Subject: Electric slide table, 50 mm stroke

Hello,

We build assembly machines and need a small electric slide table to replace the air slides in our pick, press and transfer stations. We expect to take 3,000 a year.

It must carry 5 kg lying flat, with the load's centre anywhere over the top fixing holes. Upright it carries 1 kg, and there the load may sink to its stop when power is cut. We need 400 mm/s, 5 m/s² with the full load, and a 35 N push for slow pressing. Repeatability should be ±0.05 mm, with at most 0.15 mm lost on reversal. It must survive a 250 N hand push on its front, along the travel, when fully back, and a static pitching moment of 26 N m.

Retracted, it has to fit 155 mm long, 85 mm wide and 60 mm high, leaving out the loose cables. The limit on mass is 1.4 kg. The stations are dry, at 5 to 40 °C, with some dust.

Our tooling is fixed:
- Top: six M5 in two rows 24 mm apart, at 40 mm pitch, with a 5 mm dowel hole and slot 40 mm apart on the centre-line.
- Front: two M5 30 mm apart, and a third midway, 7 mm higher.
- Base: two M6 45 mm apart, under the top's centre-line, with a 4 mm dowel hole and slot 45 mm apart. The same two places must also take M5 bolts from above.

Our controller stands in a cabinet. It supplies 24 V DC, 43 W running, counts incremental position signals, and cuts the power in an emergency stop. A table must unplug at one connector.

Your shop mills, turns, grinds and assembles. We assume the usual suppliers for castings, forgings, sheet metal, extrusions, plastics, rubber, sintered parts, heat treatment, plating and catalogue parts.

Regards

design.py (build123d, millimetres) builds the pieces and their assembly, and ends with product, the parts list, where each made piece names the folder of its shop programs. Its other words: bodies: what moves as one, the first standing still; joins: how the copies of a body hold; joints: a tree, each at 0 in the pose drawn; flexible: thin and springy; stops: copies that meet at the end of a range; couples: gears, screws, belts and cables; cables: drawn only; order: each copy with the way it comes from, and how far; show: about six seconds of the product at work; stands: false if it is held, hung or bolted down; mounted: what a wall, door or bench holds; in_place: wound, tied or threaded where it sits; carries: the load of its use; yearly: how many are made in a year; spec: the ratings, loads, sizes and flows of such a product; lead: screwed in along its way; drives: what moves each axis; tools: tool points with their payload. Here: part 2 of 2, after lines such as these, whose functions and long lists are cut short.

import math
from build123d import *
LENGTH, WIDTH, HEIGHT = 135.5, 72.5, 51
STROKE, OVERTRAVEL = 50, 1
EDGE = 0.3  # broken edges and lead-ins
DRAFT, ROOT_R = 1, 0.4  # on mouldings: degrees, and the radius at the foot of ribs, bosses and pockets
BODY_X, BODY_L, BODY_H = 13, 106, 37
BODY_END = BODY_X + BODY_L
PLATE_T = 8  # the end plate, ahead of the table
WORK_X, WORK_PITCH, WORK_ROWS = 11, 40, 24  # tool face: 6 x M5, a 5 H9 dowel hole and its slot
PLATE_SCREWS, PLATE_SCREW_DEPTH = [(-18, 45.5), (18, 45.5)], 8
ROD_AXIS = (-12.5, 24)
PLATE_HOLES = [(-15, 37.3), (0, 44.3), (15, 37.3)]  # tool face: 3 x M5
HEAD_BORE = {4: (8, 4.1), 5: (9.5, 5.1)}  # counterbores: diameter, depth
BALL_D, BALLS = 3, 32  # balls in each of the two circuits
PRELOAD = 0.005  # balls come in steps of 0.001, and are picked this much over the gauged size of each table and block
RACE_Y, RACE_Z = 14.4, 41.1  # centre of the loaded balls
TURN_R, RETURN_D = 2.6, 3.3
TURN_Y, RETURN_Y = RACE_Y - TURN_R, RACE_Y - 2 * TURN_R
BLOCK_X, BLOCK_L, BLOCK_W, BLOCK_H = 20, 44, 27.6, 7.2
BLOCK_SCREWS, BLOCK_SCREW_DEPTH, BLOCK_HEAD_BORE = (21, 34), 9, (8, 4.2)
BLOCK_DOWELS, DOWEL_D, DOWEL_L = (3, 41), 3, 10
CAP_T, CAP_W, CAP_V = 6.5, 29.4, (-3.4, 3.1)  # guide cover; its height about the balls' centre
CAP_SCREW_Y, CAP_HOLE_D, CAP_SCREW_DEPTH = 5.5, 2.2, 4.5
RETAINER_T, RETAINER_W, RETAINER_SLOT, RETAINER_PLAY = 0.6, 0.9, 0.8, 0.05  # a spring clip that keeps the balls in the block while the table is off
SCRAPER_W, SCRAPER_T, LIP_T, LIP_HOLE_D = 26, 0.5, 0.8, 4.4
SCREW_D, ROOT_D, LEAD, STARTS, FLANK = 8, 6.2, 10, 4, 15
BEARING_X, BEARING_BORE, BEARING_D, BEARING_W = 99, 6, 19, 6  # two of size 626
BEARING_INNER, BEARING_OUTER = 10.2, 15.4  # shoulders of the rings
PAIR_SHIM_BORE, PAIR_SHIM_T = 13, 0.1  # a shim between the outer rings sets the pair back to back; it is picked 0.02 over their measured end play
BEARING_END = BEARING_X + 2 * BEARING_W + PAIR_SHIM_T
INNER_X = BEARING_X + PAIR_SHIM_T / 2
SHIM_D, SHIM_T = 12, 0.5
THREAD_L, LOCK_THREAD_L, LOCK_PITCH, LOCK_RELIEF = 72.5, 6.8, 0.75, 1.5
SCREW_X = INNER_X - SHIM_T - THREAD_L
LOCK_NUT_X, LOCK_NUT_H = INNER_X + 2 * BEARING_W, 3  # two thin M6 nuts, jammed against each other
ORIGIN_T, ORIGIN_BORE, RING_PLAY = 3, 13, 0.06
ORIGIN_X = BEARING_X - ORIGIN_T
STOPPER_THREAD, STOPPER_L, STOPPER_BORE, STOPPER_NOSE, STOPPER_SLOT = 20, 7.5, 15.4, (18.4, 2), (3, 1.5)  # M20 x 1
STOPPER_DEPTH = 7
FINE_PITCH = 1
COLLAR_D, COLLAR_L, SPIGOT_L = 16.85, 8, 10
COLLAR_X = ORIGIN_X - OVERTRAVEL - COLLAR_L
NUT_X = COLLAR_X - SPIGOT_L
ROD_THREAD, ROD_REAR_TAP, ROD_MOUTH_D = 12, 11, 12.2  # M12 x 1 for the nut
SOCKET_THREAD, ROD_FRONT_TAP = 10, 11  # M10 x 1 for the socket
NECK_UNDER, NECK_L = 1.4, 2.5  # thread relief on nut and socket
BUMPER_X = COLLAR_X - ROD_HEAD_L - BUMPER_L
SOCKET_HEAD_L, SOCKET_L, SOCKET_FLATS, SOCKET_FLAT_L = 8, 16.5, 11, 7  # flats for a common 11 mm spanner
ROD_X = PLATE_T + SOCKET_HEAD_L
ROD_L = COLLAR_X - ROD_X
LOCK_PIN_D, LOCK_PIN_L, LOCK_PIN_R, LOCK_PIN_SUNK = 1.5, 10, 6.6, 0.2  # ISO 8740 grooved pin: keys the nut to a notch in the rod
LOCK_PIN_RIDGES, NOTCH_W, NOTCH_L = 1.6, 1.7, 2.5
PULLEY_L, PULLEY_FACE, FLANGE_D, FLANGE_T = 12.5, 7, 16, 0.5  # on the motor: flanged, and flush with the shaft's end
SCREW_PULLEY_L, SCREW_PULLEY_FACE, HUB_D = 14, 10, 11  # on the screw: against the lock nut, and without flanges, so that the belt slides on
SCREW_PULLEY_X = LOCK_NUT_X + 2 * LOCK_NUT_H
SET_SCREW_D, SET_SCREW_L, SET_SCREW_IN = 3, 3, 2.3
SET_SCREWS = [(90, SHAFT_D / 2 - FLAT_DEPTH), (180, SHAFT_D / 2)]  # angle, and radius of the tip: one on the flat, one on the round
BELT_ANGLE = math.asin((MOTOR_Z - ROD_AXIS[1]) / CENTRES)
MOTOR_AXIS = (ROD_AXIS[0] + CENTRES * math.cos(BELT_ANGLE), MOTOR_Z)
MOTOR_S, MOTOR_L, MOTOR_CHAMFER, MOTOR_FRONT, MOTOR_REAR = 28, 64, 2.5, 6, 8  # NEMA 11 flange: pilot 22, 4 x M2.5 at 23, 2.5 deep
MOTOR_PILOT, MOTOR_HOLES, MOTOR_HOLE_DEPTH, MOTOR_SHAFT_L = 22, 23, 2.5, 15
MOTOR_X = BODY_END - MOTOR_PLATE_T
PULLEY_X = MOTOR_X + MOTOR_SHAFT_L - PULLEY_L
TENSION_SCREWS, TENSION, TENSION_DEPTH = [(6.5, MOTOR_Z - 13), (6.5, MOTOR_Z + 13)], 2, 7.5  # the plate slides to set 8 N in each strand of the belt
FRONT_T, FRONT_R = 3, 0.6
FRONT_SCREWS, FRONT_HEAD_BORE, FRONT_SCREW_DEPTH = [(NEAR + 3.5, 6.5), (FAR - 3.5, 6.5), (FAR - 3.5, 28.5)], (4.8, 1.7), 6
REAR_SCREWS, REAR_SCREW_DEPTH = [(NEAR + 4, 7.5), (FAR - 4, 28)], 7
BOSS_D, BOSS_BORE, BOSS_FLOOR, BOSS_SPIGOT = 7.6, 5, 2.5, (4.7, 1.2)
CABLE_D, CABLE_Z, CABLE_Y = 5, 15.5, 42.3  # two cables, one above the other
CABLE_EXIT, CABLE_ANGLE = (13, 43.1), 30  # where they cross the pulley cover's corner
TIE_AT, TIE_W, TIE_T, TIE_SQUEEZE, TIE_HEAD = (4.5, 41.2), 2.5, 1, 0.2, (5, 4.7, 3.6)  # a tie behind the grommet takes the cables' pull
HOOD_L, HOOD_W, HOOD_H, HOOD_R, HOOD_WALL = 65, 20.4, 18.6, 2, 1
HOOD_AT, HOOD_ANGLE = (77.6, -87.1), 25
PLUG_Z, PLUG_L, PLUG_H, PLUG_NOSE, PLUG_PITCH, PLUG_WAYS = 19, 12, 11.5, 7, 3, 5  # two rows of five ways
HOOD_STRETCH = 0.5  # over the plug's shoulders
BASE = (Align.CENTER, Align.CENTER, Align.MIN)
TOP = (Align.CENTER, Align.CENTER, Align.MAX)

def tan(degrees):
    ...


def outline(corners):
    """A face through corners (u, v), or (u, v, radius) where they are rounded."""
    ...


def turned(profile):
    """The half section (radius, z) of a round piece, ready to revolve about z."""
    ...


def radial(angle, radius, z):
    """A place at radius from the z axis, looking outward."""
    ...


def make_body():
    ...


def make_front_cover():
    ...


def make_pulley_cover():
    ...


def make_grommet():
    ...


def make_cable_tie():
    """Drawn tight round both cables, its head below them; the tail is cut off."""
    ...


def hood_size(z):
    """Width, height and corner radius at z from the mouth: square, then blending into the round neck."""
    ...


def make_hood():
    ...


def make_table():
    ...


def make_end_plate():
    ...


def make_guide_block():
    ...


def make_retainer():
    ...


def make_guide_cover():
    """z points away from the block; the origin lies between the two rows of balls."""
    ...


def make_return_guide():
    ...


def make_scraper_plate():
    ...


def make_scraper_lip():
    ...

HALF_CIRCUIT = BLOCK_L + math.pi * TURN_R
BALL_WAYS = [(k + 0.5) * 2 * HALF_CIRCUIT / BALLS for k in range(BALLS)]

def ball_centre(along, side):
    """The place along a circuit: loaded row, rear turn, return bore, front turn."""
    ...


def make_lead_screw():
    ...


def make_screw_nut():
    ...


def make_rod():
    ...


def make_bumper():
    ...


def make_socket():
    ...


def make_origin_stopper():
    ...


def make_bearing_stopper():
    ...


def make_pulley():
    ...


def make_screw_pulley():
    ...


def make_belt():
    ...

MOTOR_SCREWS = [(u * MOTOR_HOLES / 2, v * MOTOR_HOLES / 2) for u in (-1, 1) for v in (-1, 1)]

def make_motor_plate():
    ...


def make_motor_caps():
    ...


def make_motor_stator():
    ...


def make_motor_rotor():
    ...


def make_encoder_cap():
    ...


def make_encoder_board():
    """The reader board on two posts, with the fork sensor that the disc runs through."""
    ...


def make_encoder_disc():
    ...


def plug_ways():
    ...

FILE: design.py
def make_plug():
    """z = 0 is the mating shoulder. The hood grips the back shell, into which both cables run."""
    width = hood_size(PLUG_Z)[0] - 2 * HOOD_WALL + HOOD_STRETCH
    with BuildPart() as plug:
        with BuildSketch():
            RectangleRounded(width, PLUG_H, 1)
        extrude(amount=PLUG_L / 2, taper=DRAFT)
        with BuildSketch():
            RectangleRounded(width - 3, PLUG_H, 1)
        extrude(amount=PLUG_L)
        with BuildSketch(), plug_ways():  # one corner of each tower is cut off: it goes in one way only
            add(outline([(-1.25, -1.25), (0.65, -1.25), (1.25, -0.65), (1.25, 1.25), (-1.25, 1.25)]))
        extrude(amount=-PLUG_NOSE)
        with Locations((0, 0, -PLUG_NOSE)), plug_ways():
            Cylinder(0.75, PLUG_NOSE + 3, align=BASE, mode=Mode.SUBTRACT)
        with BuildSketch(Plane.YZ):  # latch
            top = PLUG_H / 2
            add(outline([(top, 3), (top + 0.8, 3), (top + 0.8, -4), (top, -4), (top + 1, -6), (top + 1.8, -6), (top + 1.8, 7), (top + 0.8, 7), (top + 0.8, 4.5), (top, 4.5)]))
        extrude(amount=2, both=True)
    return plug.part


def make_plug_contacts():
    with BuildPart() as contacts:
        with Locations((0, 0, 1 - PLUG_NOSE)), plug_ways():
            Cylinder(0.75, PLUG_NOSE + 2, align=BASE)
            Cylinder(0.35, 4, align=BASE, mode=Mode.SUBTRACT)
    return contacts.part


# ---------------------------------------------------------------- standard parts

def cap_screw(d, length):
    head, key = {2.5: (4.5, 2), 3: (5.5, 2.5), 4: (7, 3), 5: (8.5, 4)}[d]
    with BuildPart() as screw:
        revolve(turned([(0, -length), (0.38 * d, -length), (d / 2, 0.12 * d - length), (d / 2, 0), (head / 2, 0), (head / 2, 0.9 * d), (head / 2 - 0.1 * d, d), (0, d)]), Axis.Z)
        with BuildSketch(Plane.XY.offset(d)):
            RegularPolygon(key / 2, 6, major_radius=False)
        extrude(amount=-0.55 * d, mode=Mode.SUBTRACT)
    return screw.part


def pan_screw(d, length):
    with BuildPart() as screw:
        revolve(turned([(0, -length), (0.38 * d, -length), (d / 2, 0.12 * d - length), (d / 2, 0), (d, 0), (d, 0.8 * d, 0.45 * d), (0, 0.8 * d)]), Axis.Z)
        with Locations((0, 0, 0.8 * d)), PolarLocations(0, 2, angular_range=180):
            Box(d, 0.25 * d, 0.5 * d, align=TOP, mode=Mode.SUBTRACT)
    return screw.part


def set_screw(d, length):
    with BuildPart() as screw:
        Cylinder(d / 2, length, align=TOP)
        chamfer(screw.edges().group_by(Axis.Z)[0], 0.12 * d)
        with BuildSketch():
            RegularPolygon(d / 4, 6, major_radius=False)
        extrude(amount=-0.4 * length, mode=Mode.SUBTRACT)
    return screw.part


def pin(d, length):
    with BuildPart() as dowel:
        Cylinder(d / 2, length, align=BASE)
        chamfer(dowel.edges().filter_by(GeomType.CIRCLE), 0.1 * d)
    return dowel.part


def make_nut_pin():
    with BuildPart() as grooved:
        add(pin(LOCK_PIN_D, LOCK_PIN_L))
        with BuildSketch(Plane.XY.offset(EDGE)), PolarLocations(LOCK_PIN_RIDGES / 2 - 0.15, 3):
            Circle(0.15)
        extrude(amount=LOCK_PIN_L - 2 * EDGE)
    return grooved.part


def ring(bore, d, width):
    with BuildPart() as plain:
        Cylinder(d / 2, width, align=BASE)
        Hole(bore / 2)
    return plain.part


def make_bearing_outer():
    with BuildPart() as outer:
        add(ring(BEARING_INNER + 0.2, BEARING_D, BEARING_W))
        with Locations(-Plane.XY, Plane.XY.offset(BEARING_W)):  # the shields lie back
            Hole(BEARING_OUTER / 2, 0.3)
    return outer.part


def make_lock_nut():
    with BuildPart() as nut:
        with BuildSketch():
            RegularPolygon(5, 6, major_radius=False)
        extrude(amount=LOCK_NUT_H)
        revolve(turned([(3, 0), (5, 0), (6, 0.8), (6, LOCK_NUT_H - 0.8), (5, LOCK_NUT_H), (3, LOCK_NUT_H)]), Axis.Z, mode=Mode.INTERSECT)
    return nut.part


def make_ball():
    with BuildPart() as ball:
        Sphere((BALL_D + PRELOAD) / 2)
    return ball.part


# ---------------------------------------------------------------- places

def rearward(x, at=(0, 0), turn=0):
    """Puts a piece's z along +x at (y, z), turned about it by turn (radians)."""
    return Location(Plane((x, *at), x_dir=(0, math.cos(turn), math.sin(turn)), z_dir=(1, 0, 0)))


def forward(x, at=(0, 0)):
    return Location(Plane((x, *at), x_dir=(0, -1, 0), z_dir=(-1, 0, 0)))


def on_screw(x):
    return rearward(x, ROD_AXIS, BELT_ANGLE)


def on_motor(x):
    return rearward(x, MOTOR_AXIS, BELT_ANGLE)


BLOCK_ENDS = [forward(BLOCK_X, (0, RACE_Z)), rearward(BLOCK_X + BLOCK_L, (0, RACE_Z))]
SET_SCREW_PLACES = [on_screw(SCREW_PULLEY_X + SCREW_PULLEY_L - SET_SCREW_IN), on_motor(PULLEY_X + PULLEY_L - SET_SCREW_IN)]
HOOD_WAY = Vector(1, tan(HOOD_ANGLE), 0).normalized()
HOOD = Location(Plane((*HOOD_AT, HOOD_H / 2), x_dir=(-HOOD_WAY.Y, HOOD_WAY.X, 0), z_dir=HOOD_WAY))

if __name__ == "__main__":
    ball, retainer = make_ball(), make_retainer()
    guide_cover, return_guide, scraper_plate, scraper_lip = make_guide_cover(), make_return_guide(), make_scraper_plate(), make_scraper_lip()
    outer_ring, inner_ring = make_bearing_outer(), ring(BEARING_BORE, BEARING_INNER, BEARING_W)
    m4, m3, m2_long, m2_short, m25_long, m25_short = cap_screw(4, 10), cap_screw(3, 8), pan_screw(2, 10), pan_screw(2, 6), cap_screw(2.5, 8), cap_screw(2.5, 4)
    dowel, grub, lock_nut = pin(DOWEL_D, DOWEL_L), set_screw(SET_SCREW_D, SET_SCREW_L), make_lock_nut()
    assembly = Compound(children=[
        Pos(BODY_X, 0, 0) * make_body(),  # Body-1
        Pos(BODY_X, 0, 0) * make_front_cover(),  # Front cover-1
        *[forward(BODY_X - FRONT_T + FRONT_HEAD_BORE[1], at) * m2_short for at in FRONT_SCREWS],  # Front cover screw
        Pos(BODY_END, 0, 0) * make_pulley_cover(),  # Pulley cover-1
        *[rearward(BODY_END + BOSS_FLOOR, at) * m25_long for at in REAR_SCREWS],  # Pulley cover screw
        Pos(BODY_END, 0, 0) * make_grommet(),  # Grommet-1
        Pos(BODY_END + TIE_AT[0], TIE_AT[1], CABLE_Z) * make_cable_tie(),  # Cable tie-1
        Pos(BLOCK_X, 0, BODY_H) * make_guide_block(),  # Guide block-1
        *[Pos(BLOCK_X + x, 0, BODY_H - DOWEL_L / 2) * dowel for x in BLOCK_DOWELS],  # Block dowel
        *[Pos(BLOCK_X + x, 0, BODY_H + BLOCK_H - BLOCK_HEAD_BORE[1]) * m4 for x in BLOCK_SCREWS],  # Block screw
        *[end * Pos(side * TURN_Y, 0, 0) * return_guide for end in BLOCK_ENDS for side in (-1, 1)],  # Return guide
        *[Pos(ball_centre(along, side)) * ball for side in (-1, 1) for along in BALL_WAYS],  # Ball
        *[Pos(BLOCK_X + BLOCK_L / 2, 0, RACE_Z - RETAINER_T / 2) * Rot(0, 0, turn) * retainer for turn in (180, 0)],  # Retainer
        *[end * guide_cover for end in BLOCK_ENDS],  # Guide cover
        *[end * Pos(0, 0, CAP_T) * scraper_plate for end in BLOCK_ENDS],  # Scraper plate
        *[end * Pos(0, 0, CAP_T) * scraper_lip for end in BLOCK_ENDS],  # Scraper lip
        *[end * Pos(side * CAP_SCREW_Y, 0, CAP_T + SCRAPER_T) * m2_long for end in BLOCK_ENDS for side in (-1, 1)],  # Guide cover screw
        Pos(PLATE_T, 0, 0) * make_table(),  # Table-1
        Pos(0, 0, 0) * make_end_plate(),  # End plate-1
        *[forward(HEAD_BORE[4][1], at) * m4 for at in PLATE_SCREWS],  # End plate screw
        forward(HEAD_BORE[5][1], ROD_AXIS) * cap_screw(5, 12),  # Rod screw-1
        on_screw(PLATE_T) * make_socket(),  # Socket-1
        on_screw(ROD_X) * make_rod(),  # Rod-1
        on_screw(BUMPER_X) * make_bumper(),  # Bumper-1
        on_screw(NUT_X) * make_screw_nut(),  # Screw nut-1
        on_screw(COLLAR_X + COLLAR_L - LOCK_PIN_SUNK - LOCK_PIN_L) * Pos(0, LOCK_PIN_R, 0) * make_nut_pin(),  # Nut pin-1
        on_screw(SCREW_X) * make_lead_screw(),  # Lead screw-1
        on_screw(ORIGIN_X) * make_origin_stopper(),  # Origin stopper-1
        on_screw(INNER_X - SHIM_T) * ring(BEARING_BORE, SHIM_D, SHIM_T),  # Shim ring-1
        *[on_screw(BEARING_X + k * (BEARING_W + PAIR_SHIM_T)) * outer_ring for k in range(2)],  # Bearing outer ring
        *[on_screw(INNER_X + k * BEARING_W) * inner_ring for k in range(2)],  # Bearing inner ring
        on_screw(BEARING_X + BEARING_W) * ring(PAIR_SHIM_BORE, BEARING_D - RING_PLAY, PAIR_SHIM_T),  # Preload shim-1
        *[on_screw(LOCK_NUT_X + k * LOCK_NUT_H) * lock_nut for k in range(2)],  # Lock nut
        on_screw(BEARING_END) * make_bearing_stopper(),  # Bearing stopper-1
        rearward(MOTOR_X, MOTOR_AXIS) * make_motor_plate(),  # Motor plate-1
        *[rearward(BODY_END, at) * m3 for at in TENSION_SCREWS],  # Motor plate screw
        *[rearward(BODY_END, MOTOR_AXIS) * Pos(*at) * m25_short for at in MOTOR_SCREWS],  # Motor screw
        rearward(MOTOR_X, MOTOR_AXIS) * make_motor_caps(),  # Motor caps-1
        rearward(MOTOR_X, MOTOR_AXIS) * make_motor_stator(),  # Motor stator-1
        on_motor(MOTOR_X) * make_motor_rotor(),  # Motor rotor-1
        rearward(MOTOR_X - MOTOR_L, MOTOR_AXIS) * make_encoder_cap(),  # Encoder cap-1
        rearward(MOTOR_X - MOTOR_L, MOTOR_AXIS) * make_encoder_board(),  # Encoder board-1
        on_motor(MOTOR_X - MOTOR_L) * make_encoder_disc(),  # Encoder disc-1
        on_motor(PULLEY_X) * make_pulley(),  # Pulley-1
        on_screw(SCREW_PULLEY_X) * make_screw_pulley(),  # Screw pulley-1
        *[place * radial(angle, tip + SET_SCREW_L, 0) * grub for place in SET_SCREW_PLACES for angle, tip in SET_SCREWS],  # Set screw
        on_screw(PULLEY_X + FLANGE_T + PULLEY_FACE / 2) * make_belt(),  # Belt-1
        HOOD * make_hood(),  # Hood-1
        HOOD * Pos(0, 0, PLUG_Z) * make_plug(),  # Plug-1
        HOOD * Pos(0, 0, PLUG_Z) * make_plug_contacts(),  # Plug contacts-1
    ])


def copies(piece, count):
    return [f"{piece}-{k + 1}" for k in range(count)]


def load_balls(side):
    """With its raceway facing up, a circuit is fed with greased balls through the front turn, the row ahead being pushed on. The loaded row is laid in last, and the retainer clipped over it."""
    names = copies("Ball", 2 * BALLS)[BALLS * (side > 0):][:BALLS]
    out, chords = [0, side, 0], 6
    bends = [k * HALF_CIRCUIT + BLOCK_L + j * math.pi * TURN_R / chords for k in range(2) for j in range(chords + 1)] + [2 * HALF_CIRCUIT + BALL_D]
    fed, laid = [], []
    for name, along in zip(names, BALL_WAYS):
        way = [ball_centre(s, side) for s in [along, *(s for s in bends if s > along)]]
        if along > BLOCK_L:
            fed.append({"put": [name], "path": [list(b - a) for a, b in zip(way, way[1:])] + [[0, side * 2 * BALL_D, 0]]})
        else:
            laid.append({"put": [name], "from": out, "travel": 2 * BALL_D})
    return [*fed, *laid, {"put": [f"Retainer-{1 + (side > 0)}"], "from": out, "travel": 12}]


def close_end(k, way, block):
    """The cover lies with its nests up and takes its return guides; the block is set down on it, and both are screwed together through the scraper."""
    inward = [-c for c in way]
    return [{"put": [f"Guide cover-{k}"]},
            {"put": [f"Return guide-{2 * k - 1}", f"Return guide-{2 * k}"], "from": inward, "travel": 6},
            {"put": [block], "from": inward, "travel": 6},
            {"put": [f"@scraper {k}"], "from": way, "travel": 6},
            {"put": [f"Guide cover screw-{2 * k - 1}", f"Guide cover screw-{2 * k}"], "from": way, "travel": 15}]


def thread(male, d, pitch, start, end):
    return {"male": male, "d": d, "pitch": pitch, "from": start, "to": end}


def hub_threads(length, hub_d):
    return [thread(False, SET_SCREW_D, 0.5, *(list(radial(angle, r, length - SET_SCREW_IN).position) for r in (hub_d / 2, tip))) for angle, tip in SET_SCREWS]


def cable(level, x0, loop):
    """From its outlet at x0 along the duct, through the grommet, round the loop (x, y, z, heading, dip) and into the plug."""
    z, heading = CABLE_Z + level, lambda degrees, dip=0: [math.cos(math.radians(degrees)), math.sin(math.radians(degrees)), dip]
    exit_at = Vector(BODY_END + CABLE_EXIT[0], CABLE_EXIT[1], z)
    way = [([x0, CABLE_Y, z], heading(0)), ([BODY_END - 7, CABLE_Y, z], heading(0)), ([BODY_END + TIE_AT[0], TIE_AT[1], z], heading(0)),
           (list(exit_at), heading(CABLE_ANGLE)), (list(exit_at + Vector(heading(CABLE_ANGLE)) * 4), heading(CABLE_ANGLE))]
    way += [([x, y, height], heading(degrees, dip)) for x, y, height, degrees, dip in loop]
    way += [(list((HOOD * Pos(0, level, along)).position), list(-HOOD_WAY)) for along in (HOOD_L + 2, PLUG_Z + PLUG_L)]
    return {"d": CABLE_D, "finish": "light grey plastic", "through": [["frame", at, direction] for at, direction in way]}


MOTOR = "NEMA 11 stepper motor, 28 x 64, 1.8 deg, 24 V 3.3 A, 0.6 mH, 0.16 N m, shaft 5 cut to 15 with a flat, with incremental encoder 5 V, 800 counts"
PLUG = "keyed latching plug, 10 ways at 3 mm, 5 A, with crimp contacts"
TO_FRONT, TO_REAR, UP = [-1, 0, 0], [1, 0, 0], [0, 0, 1]
COVER_GREY = "#b4b6b8 plastic"

product = {
    "name": "Electric slide table, size 16, stroke 50",
    "yearly": 3000,
    "pieces": {
        "Body": {"folder": "body", "material": "aluminium 6063-T6", "finish": "anodised aluminium",
                 "threads": [thread(False, STOPPER_THREAD, FINE_PITCH, [BODY_L, *ROD_AXIS], [BODY_L - STOPPER_DEPTH, *ROD_AXIS])]},
        "Front cover": {"folder": "front_cover", "material": "PC-ABS", "finish": COVER_GREY},
        "Pulley cover": {"folder": "pulley_cover", "material": "PC-ABS", "finish": COVER_GREY},
        "Grommet": {"folder": "grommet", "material": "TPE", "finish": "#77797b plastic"},
        "Hood": {"folder": "hood", "material": "TPE", "finish": "#808284 plastic"},
        "Table": {"folder": "table", "material": "stainless steel 420", "finish": "#8f9193 steel"},
        "End plate": {"folder": "end_plate", "material": "aluminium 6061-T6", "finish": "anodised aluminium"},
        "Guide block": {"folder": "guide_block", "material": "stainless steel 420", "finish": "ground steel"},
        "Guide cover": {"folder": "guide_cover", "material": "acetal (POM)", "finish": "black plastic"},
        "Return guide": {"folder": "return_guide", "material": "acetal (POM)", "finish": "white plastic"},
        "Retainer": {"folder": "retainer", "material": "stainless spring steel 301", "finish": "stainless steel", "flexible": True},
        "Scraper plate": {"folder": "scraper_plate", "material": "stainless steel 304", "finish": "stainless steel"},
        "Scraper lip": {"folder": "scraper_lip", "material": "rubber NBR", "finish": "black rubber"},
        "Lead screw": {"folder": "lead_screw", "material": "stainless steel 420", "finish": "nickel"},
        "Screw nut": {"folder": "screw_nut", "material": "acetal (POM)", "finish": "white plastic",
                      "threads": [thread(True, ROD_THREAD, FINE_PITCH, [0, 0, 0], [0, 0, SPIGOT_L - NECK_L])]},
        "Rod": {"folder": "rod", "material": "stainless steel 304", "finish": "stainless steel",
                "threads": [thread(False, SOCKET_THREAD, FINE_PITCH, [0, 0, 0], [0, 0, ROD_FRONT_TAP]),
                            thread(False, ROD_THREAD, FINE_PITCH, [0, 0, ROD_L - NOTCH_L], [0, 0, ROD_L - ROD_REAR_TAP])]},
        "Bumper": {"folder": "bumper", "material": "TPU", "finish": "#d8cfa8 plastic"},
        "Socket": {"folder": "socket", "material": "free-cutting steel 11SMnPb30", "finish": "nickel",
                   "threads": [thread(True, SOCKET_THREAD, FINE_PITCH, [0, 0, SOCKET_L], [0, 0, SOCKET_HEAD_L + NECK_L])]},
        "Origin stopper": {"folder": "origin_stopper", "material": "free-cutting steel 11SMnPb30", "finish": "nickel"},
        "Bearing stopper": {"folder": "bearing_stopper", "material": "free-cutting steel 11SMnPb30", "finish": "nickel",
                            "threads": [thread(True, STOPPER_THREAD, FINE_PITCH, [0, 0, STOPPER_NOSE[1]], [0, 0, STOPPER_L])]},
        "Motor plate": {"folder": "motor_plate", "material": "steel DC01", "finish": "zinc steel"},
        "Pulley": {"bought": "timing pulley round-tooth 2 mm, 20 teeth, for a 6 wide belt, flanged 16 x 12.5, bore 5, tapped 2 x M3", "material": "aluminium", "finish": "aluminium",
                   "grams": 4, "threads": hub_threads(PULLEY_L, FLANGE_D)},
        "Screw pulley": {"bought": "timing pulley round-tooth 2 mm, 20 teeth, 10 wide, without flanges, 14 long, bore 5, tapped 2 x M3", "material": "aluminium", "finish": "aluminium",
                         "grams": 3, "threads": hub_threads(SCREW_PULLEY_L, HUB_D)},
        "Belt": {"bought": "timing belt round-tooth 2 mm, 6 wide, endless, 116 long, 58 teeth", "material": "rubber", "finish": "black rubber", "grams": 0.9, "flexible": True},
        "Motor caps": {"bought": MOTOR, "material": "die-cast aluminium", "finish": "aluminium", "grams": 28,
                       "threads": [thread(False, 2.5, 0.45, [u, v, 0], [u, v, -MOTOR_HOLE_DEPTH]) for u, v in MOTOR_SCREWS]},
        "Motor stator": {"bought": MOTOR, "material": "laminated steel", "finish": "black paint", "grams": 162},
        "Motor rotor": {"bought": MOTOR, "material": "steel", "finish": "ground steel", "grams": 62},
        "Encoder cap": {"bought": MOTOR, "material": "PBT", "finish": "black plastic", "grams": 4},
        "Encoder board": {"bought": MOTOR, "material": "FR4", "finish": "green plastic", "grams": 2},
        "Encoder disc": {"bought": MOTOR, "material": "stainless steel", "finish": "stainless steel", "grams": 1},
        "Plug": {"bought": PLUG, "material": "PA66", "finish": "black plastic", "grams": 3},
        "Plug contacts": {"bought": PLUG, "material": "phosphor bronze", "finish": "tin", "grams": 1},
        "Bearing outer ring": {"bought": "BEARING 626"},
        "Bearing inner ring": {"bought": "BEARING 626"},
        "Ball": {"bought": "BALL 3"},
        "Shim ring": {"bought": "shim ring 6 x 12 x 0.5, steel, DIN 988", "material": "steel", "finish": "steel", "grams": 0.33},
        "Preload shim": {"bought": "precision shim ring 13 x 19 x 0.1, steel, graded 0.05 to 0.12 in steps of 0.01", "material": "steel", "finish": "steel", "grams": 0.12},
        "Cable tie": {"bought": "cable tie 2.5 x 100, nylon, 80 N", "material": "PA66", "finish": "white plastic", "grams": 0.3, "flexible": True},
        "Lock nut": {"bought": f"ISO4035 M{BEARING_BORE}x{LOCK_PITCH}"},
        "Block dowel": {"bought": "ISO2338 3x10"},
        "Nut pin": {"bought": "grooved pin ISO 8740 1.5 x 10, full-length grooves, 1.6 over the ridges", "material": "stainless steel", "finish": "stainless steel", "grams": 0.14},
        "Block screw": {"bought": "ISO4762 M4x10", "finish": "stainless steel"},
        "End plate screw": {"bought": "ISO4762 M4x10", "finish": "stainless steel"},
        "Rod screw": {"bought": "ISO4762 M5x12", "finish": "stainless steel"},
        "Motor plate screw": {"bought": "ISO4762 M3x8"},
        "Motor screw": {"bought": "ISO4762 M2.5x4"},
        "Pulley cover screw": {"bought": "ISO4762 M2.5x8", "finish": "stainless steel"},
        "Front cover screw": {"bought": "ISO7045 M2x6"},
        "Guide cover screw": {"bought": "ISO7045 M2x10"},
        "Set screw": {"bought": "ISO4026 M3x3"},
    },
    "bodies": {
        "frame": ["Body-1"],
        "table": ["Table-1", "End plate-1", *copies("End plate screw", 2), "Rod screw-1", "Socket-1", "Rod-1", "Bumper-1", "Screw nut-1", "Nut pin-1"],
        "screw": ["Lead screw-1", "Shim ring-1", *copies("Bearing inner ring", 2), *copies("Lock nut", 2), "Screw pulley-1", "Set screw-1", "Set screw-2"],
        "rotor": ["Motor rotor-1", "Encoder disc-1", "Pulley-1", "Set screw-3", "Set screw-4"],
    },
    "joins": [
        *[[name, "Body-1", "press"] for name in copies("Block dowel", 2)],
        ["Nut pin-1", "Screw nut-1", "press"],
        *[[f"Scraper lip-{k}", f"Scraper plate-{k}", "overmould"] for k in (1, 2)],
        *[[retainer, cover, "snap"] for retainer in copies("Retainer", 2) for cover in copies("Guide cover", 2)],
        ["Bumper-1", "Rod-1", "press"],
        ["Grommet-1", "Pulley cover-1", "snap"],
        ["Hood-1", "Plug-1", "press"],
        # thread-locking adhesive
        *[[name, ("Screw pulley-1", "Pulley-1")[k // 2], "glue"] for k, name in enumerate(copies("Set screw", 4))],
        ["Rod screw-1", "Socket-1", "glue"],
        ["Socket-1", "Rod-1", "glue"],
        ["Bearing stopper-1", "Body-1", "glue"],
    ],
    "joints": [
        {"name": "slide", "type": "slide", "on": "frame", "moves": "table", "at": [BLOCK_X + BLOCK_L / 2, 0, RACE_Z], "axis": TO_FRONT, "range": [-OVERTRAVEL, STROKE + OVERTRAVEL]},
        {"name": "screw", "type": "hinge", "on": "frame", "moves": "screw", "at": [BEARING_X + BEARING_W, *ROD_AXIS], "axis": TO_REAR},
        {"name": "motor", "type": "hinge", "on": "frame", "moves": "rotor", "at": [MOTOR_X, *MOTOR_AXIS], "axis": TO_REAR},
    ],
    "stops": [
        {"joint": "slide", "at": -OVERTRAVEL, "between": ["Screw nut-1", "Origin stopper-1"]},
        {"joint": "slide", "at": STROKE + OVERTRAVEL, "between": ["Bumper-1", "Body-1"]},
    ],
    "couples": [
        {"follows": "screw", "drive": "slide", "ratio": 360 / LEAD, "between": ["Lead screw-1", "Screw nut-1"], "starts": STARTS},
        {"follows": "motor", "drive": "screw", "between": ["Pulley-1", "Screw pulley-1"], "belt": "Belt-1"},
    ],
    # Screw, nut, the nut's bore, balls and lips are greased with lithium soap grease, NLGI 2. At a friction of 0.12 the screw is 74 % efficient, belt and bearings 95 %.
    # The turning motor gives 0.12 N m at a crawl and 0.10 N m at 2400 rpm: less 5 N for balls and lips, that is 48 N at a crawl and 39 N at 400 mm/s.
    # The screw does not lock itself: without power a load on an upright table sinks to the stop.
    "drives": [{"joint": "slide", "by": ["Motor stator-1", "Motor rotor-1"], "rated": 35, "peak": 48, "speed": 400, "brake": False}],
    "tools": [{"on": "Table-1", "at": [PLATE_T + WORK_X + WORK_PITCH, 0, HEIGHT], "payload_kg": 5}],
    # The controller stands in a cabinet of its own; both rails come from it, fused, through the plug.
    # Motor rail: 24 V DC, 2.5 A peak, chopped to 3.3 A a phase. Plug ways 1 to 4 (A, /A, B, /B), lower cable, 4 x 0.3 mm2, to the motor's outlet.
    # Encoder rail: 5 V DC, 50 mA. Plug ways 5 to 10 (5 V, 0 V, A, /A, B, /B), upper cable, 6 x 0.14 mm2, to the encoder's outlet and the controller's counter.
    # There is no brake, fan or limit switch: the origin is found by stalling, and the stop button cuts the motor rail at the controller.
    "cables": [
        cable(-CABLE_D / 2, MOTOR_X - MOTOR_L + MOTOR_REAR - 1, [(159, 50.5, 13, -8, 0), (183, 30.5, 13, -62, 0), (190.5, 3, 12.5, -88, -0.04), (177.5, -35, 8, -130, -0.08), (161, -47.8, 6.8, -152, -0.01)]),
        cable(CABLE_D / 2, MOTOR_X - MOTOR_L - 2, [(159, 50.5, 18.1, -8, 0), (182.5, 30, 18.2, -62, 0), (190.5, 3, 18, -88, -0.03), (178.5, -32.5, 15, -131, -0.1), (158, -48.5, 12.6, -150, -0.06)]),
    ],
    "order": [
        {"put": ["Body-1"]},
        {"put": copies("Block dowel", 2), "from": UP, "travel": 10},
        # Each lip is moulded onto its plate, not pushed on
        *[{"group": f"scraper {k}", "steps": [{"put": [f"Scraper plate-{k}"]}, {"put": [f"Scraper lip-{k}"], "from": way, "travel": 5}]} for k, way in ((1, TO_FRONT), (2, TO_REAR))],
        {"group": "block", "steps": close_end(2, TO_REAR, "Guide block-1")},
        {"group": "guide", "steps": [*close_end(1, TO_FRONT, "@block"), *load_balls(-1), *load_balls(1)]},
        {"put": ["@guide"], "from": UP, "travel": 15},
        {"put": copies("Block screw", 2), "from": UP, "travel": 20},
        {"put": ["Table-1"], "from": TO_REAR, "travel": 120},
        # The nut is screwed home and on to the next place where a hole meets a notch; the pin goes into that hole.
        {"group": "rod", "steps": [
            {"put": ["Rod-1"]},
            {"put": ["Bumper-1"], "from": TO_FRONT, "travel": 60},
            {"put": ["Socket-1"], "from": TO_FRONT, "travel": 12},
            {"put": ["Screw nut-1"], "from": TO_REAR, "travel": 14},
            {"put": ["Nut pin-1"], "from": TO_REAR, "travel": 14}]},
        {"group": "screw unit", "steps": [
            {"put": ["Lead screw-1"]},
            {"put": ["Shim ring-1"], "from": TO_REAR, "travel": 36},
            {"put": ["Bearing inner ring-1", "Bearing outer ring-1"], "from": TO_REAR, "travel": 36},
            {"put": ["Preload shim-1"], "from": TO_REAR, "travel": 30},
            {"put": ["Bearing inner ring-2", "Bearing outer ring-2"], "from": TO_REAR, "travel": 30},
            *[{"put": [name], "from": TO_REAR, "travel": 24} for name in copies("Lock nut", 2)],
            {"put": ["Origin stopper-1"], "from": TO_FRONT, "travel": 75},
            {"put": ["@rod"], "from": TO_FRONT, "travel": 72, "lead": LEAD, "at": [NUT_X, *ROD_AXIS]}]},
        {"put": ["@screw unit"], "from": TO_REAR, "travel": 120},
        {"put": ["Bearing stopper-1"], "from": TO_REAR, "travel": 25},
        {"group": "motor", "steps": [
            {"put": ["Motor caps-1", "Motor stator-1", "Motor rotor-1", "Encoder cap-1", "Encoder board-1", "Encoder disc-1"]},
            {"put": ["Motor plate-1"], "from": TO_REAR, "travel": 20},
            {"put": copies("Motor screw", 4), "from": TO_REAR, "travel": 20}]},
        {"put": ["@motor"], "from": TO_REAR, "travel": 100},
        {"put": copies("Motor plate screw", 2), "from": TO_REAR, "travel": 18},
        {"put": ["Screw pulley-1", "Pulley-1"], "from": TO_REAR, "travel": 16},
        *[{"put": [f"Set screw-{k + 1}", f"Set screw-{k + 3}"], "from": [0, math.cos(math.radians(angle) + BELT_ANGLE), math.sin(math.radians(angle) + BELT_ANGLE)], "travel": 8}
          for k, (angle, _) in enumerate(SET_SCREWS)],
        # With the motor plate eased in, the belt is looped round the motor's pulley and slid onto the screw's; then the plate is levered out and locked.
        {"put": ["Belt-1"], "in_place": "wound"},
        {"put": ["Cable tie-1"], "in_place": "tied"},
        # Grommet and hood are threaded onto the cables before the plug's contacts are crimped on.
        {"group": "cover", "steps": [{"put": ["Pulley cover-1"]}, {"put": ["Grommet-1"], "from": [1, tan(CABLE_ANGLE), 0], "travel": 15}]},
        {"put": ["@cover"], "from": TO_REAR, "travel": 22},
        {"put": copies("Pulley cover screw", 2), "from": TO_REAR, "travel": 24},
        {"put": ["Front cover-1"], "from": TO_FRONT, "travel": 14},
        {"put": copies("Front cover screw", 3), "from": TO_FRONT, "travel": 12},
        {"put": ["End plate-1"], "from": TO_FRONT, "travel": 10},
        {"put": copies("End plate screw", 2), "from": TO_FRONT, "travel": 18},
        # The rod screw is nipped up with the table back, where the rod centres itself, and tightened with the table 10 mm out and a spanner on the socket.
        {"put": ["Rod screw-1"], "from": TO_FRONT, "travel": 20},
        {"put": ["Plug-1", "Plug contacts-1"], "from": UP, "travel": 30},
        {"put": ["Hood-1"], "from": list(HOOD_WAY), "travel": 35},
    ],
    "show": [
        {"move": {"slide": STROKE}, "seconds": 1.2},
        {"move": {"slide": 0}, "seconds": 1.2},
        {"move": {"slide": STROKE / 2}, "seconds": 0.8},
        {"move": {"slide": STROKE}, "seconds": 1.6, "steady": True},
        {"move": {"slide": 0}, "seconds": 1.2},
    ],
    "carries": [{"on": ["Table-1"], "newtons": 50}],
    "stands": False,
    "mounted": ["Body-1"],
    "spec": {"grams": 1150, "volts": 24, "watts": 43, "mates": [["Table-1", "M5"], ["End plate-1", "M5"], ["Body-1", "M6"]],
             # a hand's full force along the travel, and the guide's static moment of 26 N m in pitch
             "loads": [{"on": "End plate-1", "newtons": 250, "way": TO_REAR, "at": [0, *PLATE_HOLES[1]]},
                       {"on": "Table-1", "newtons": 460, "way": [0, 0, -1], "at": [PLATE_T + WORK_X + 2 * WORK_PITCH, 0, HEIGHT]}]},
}
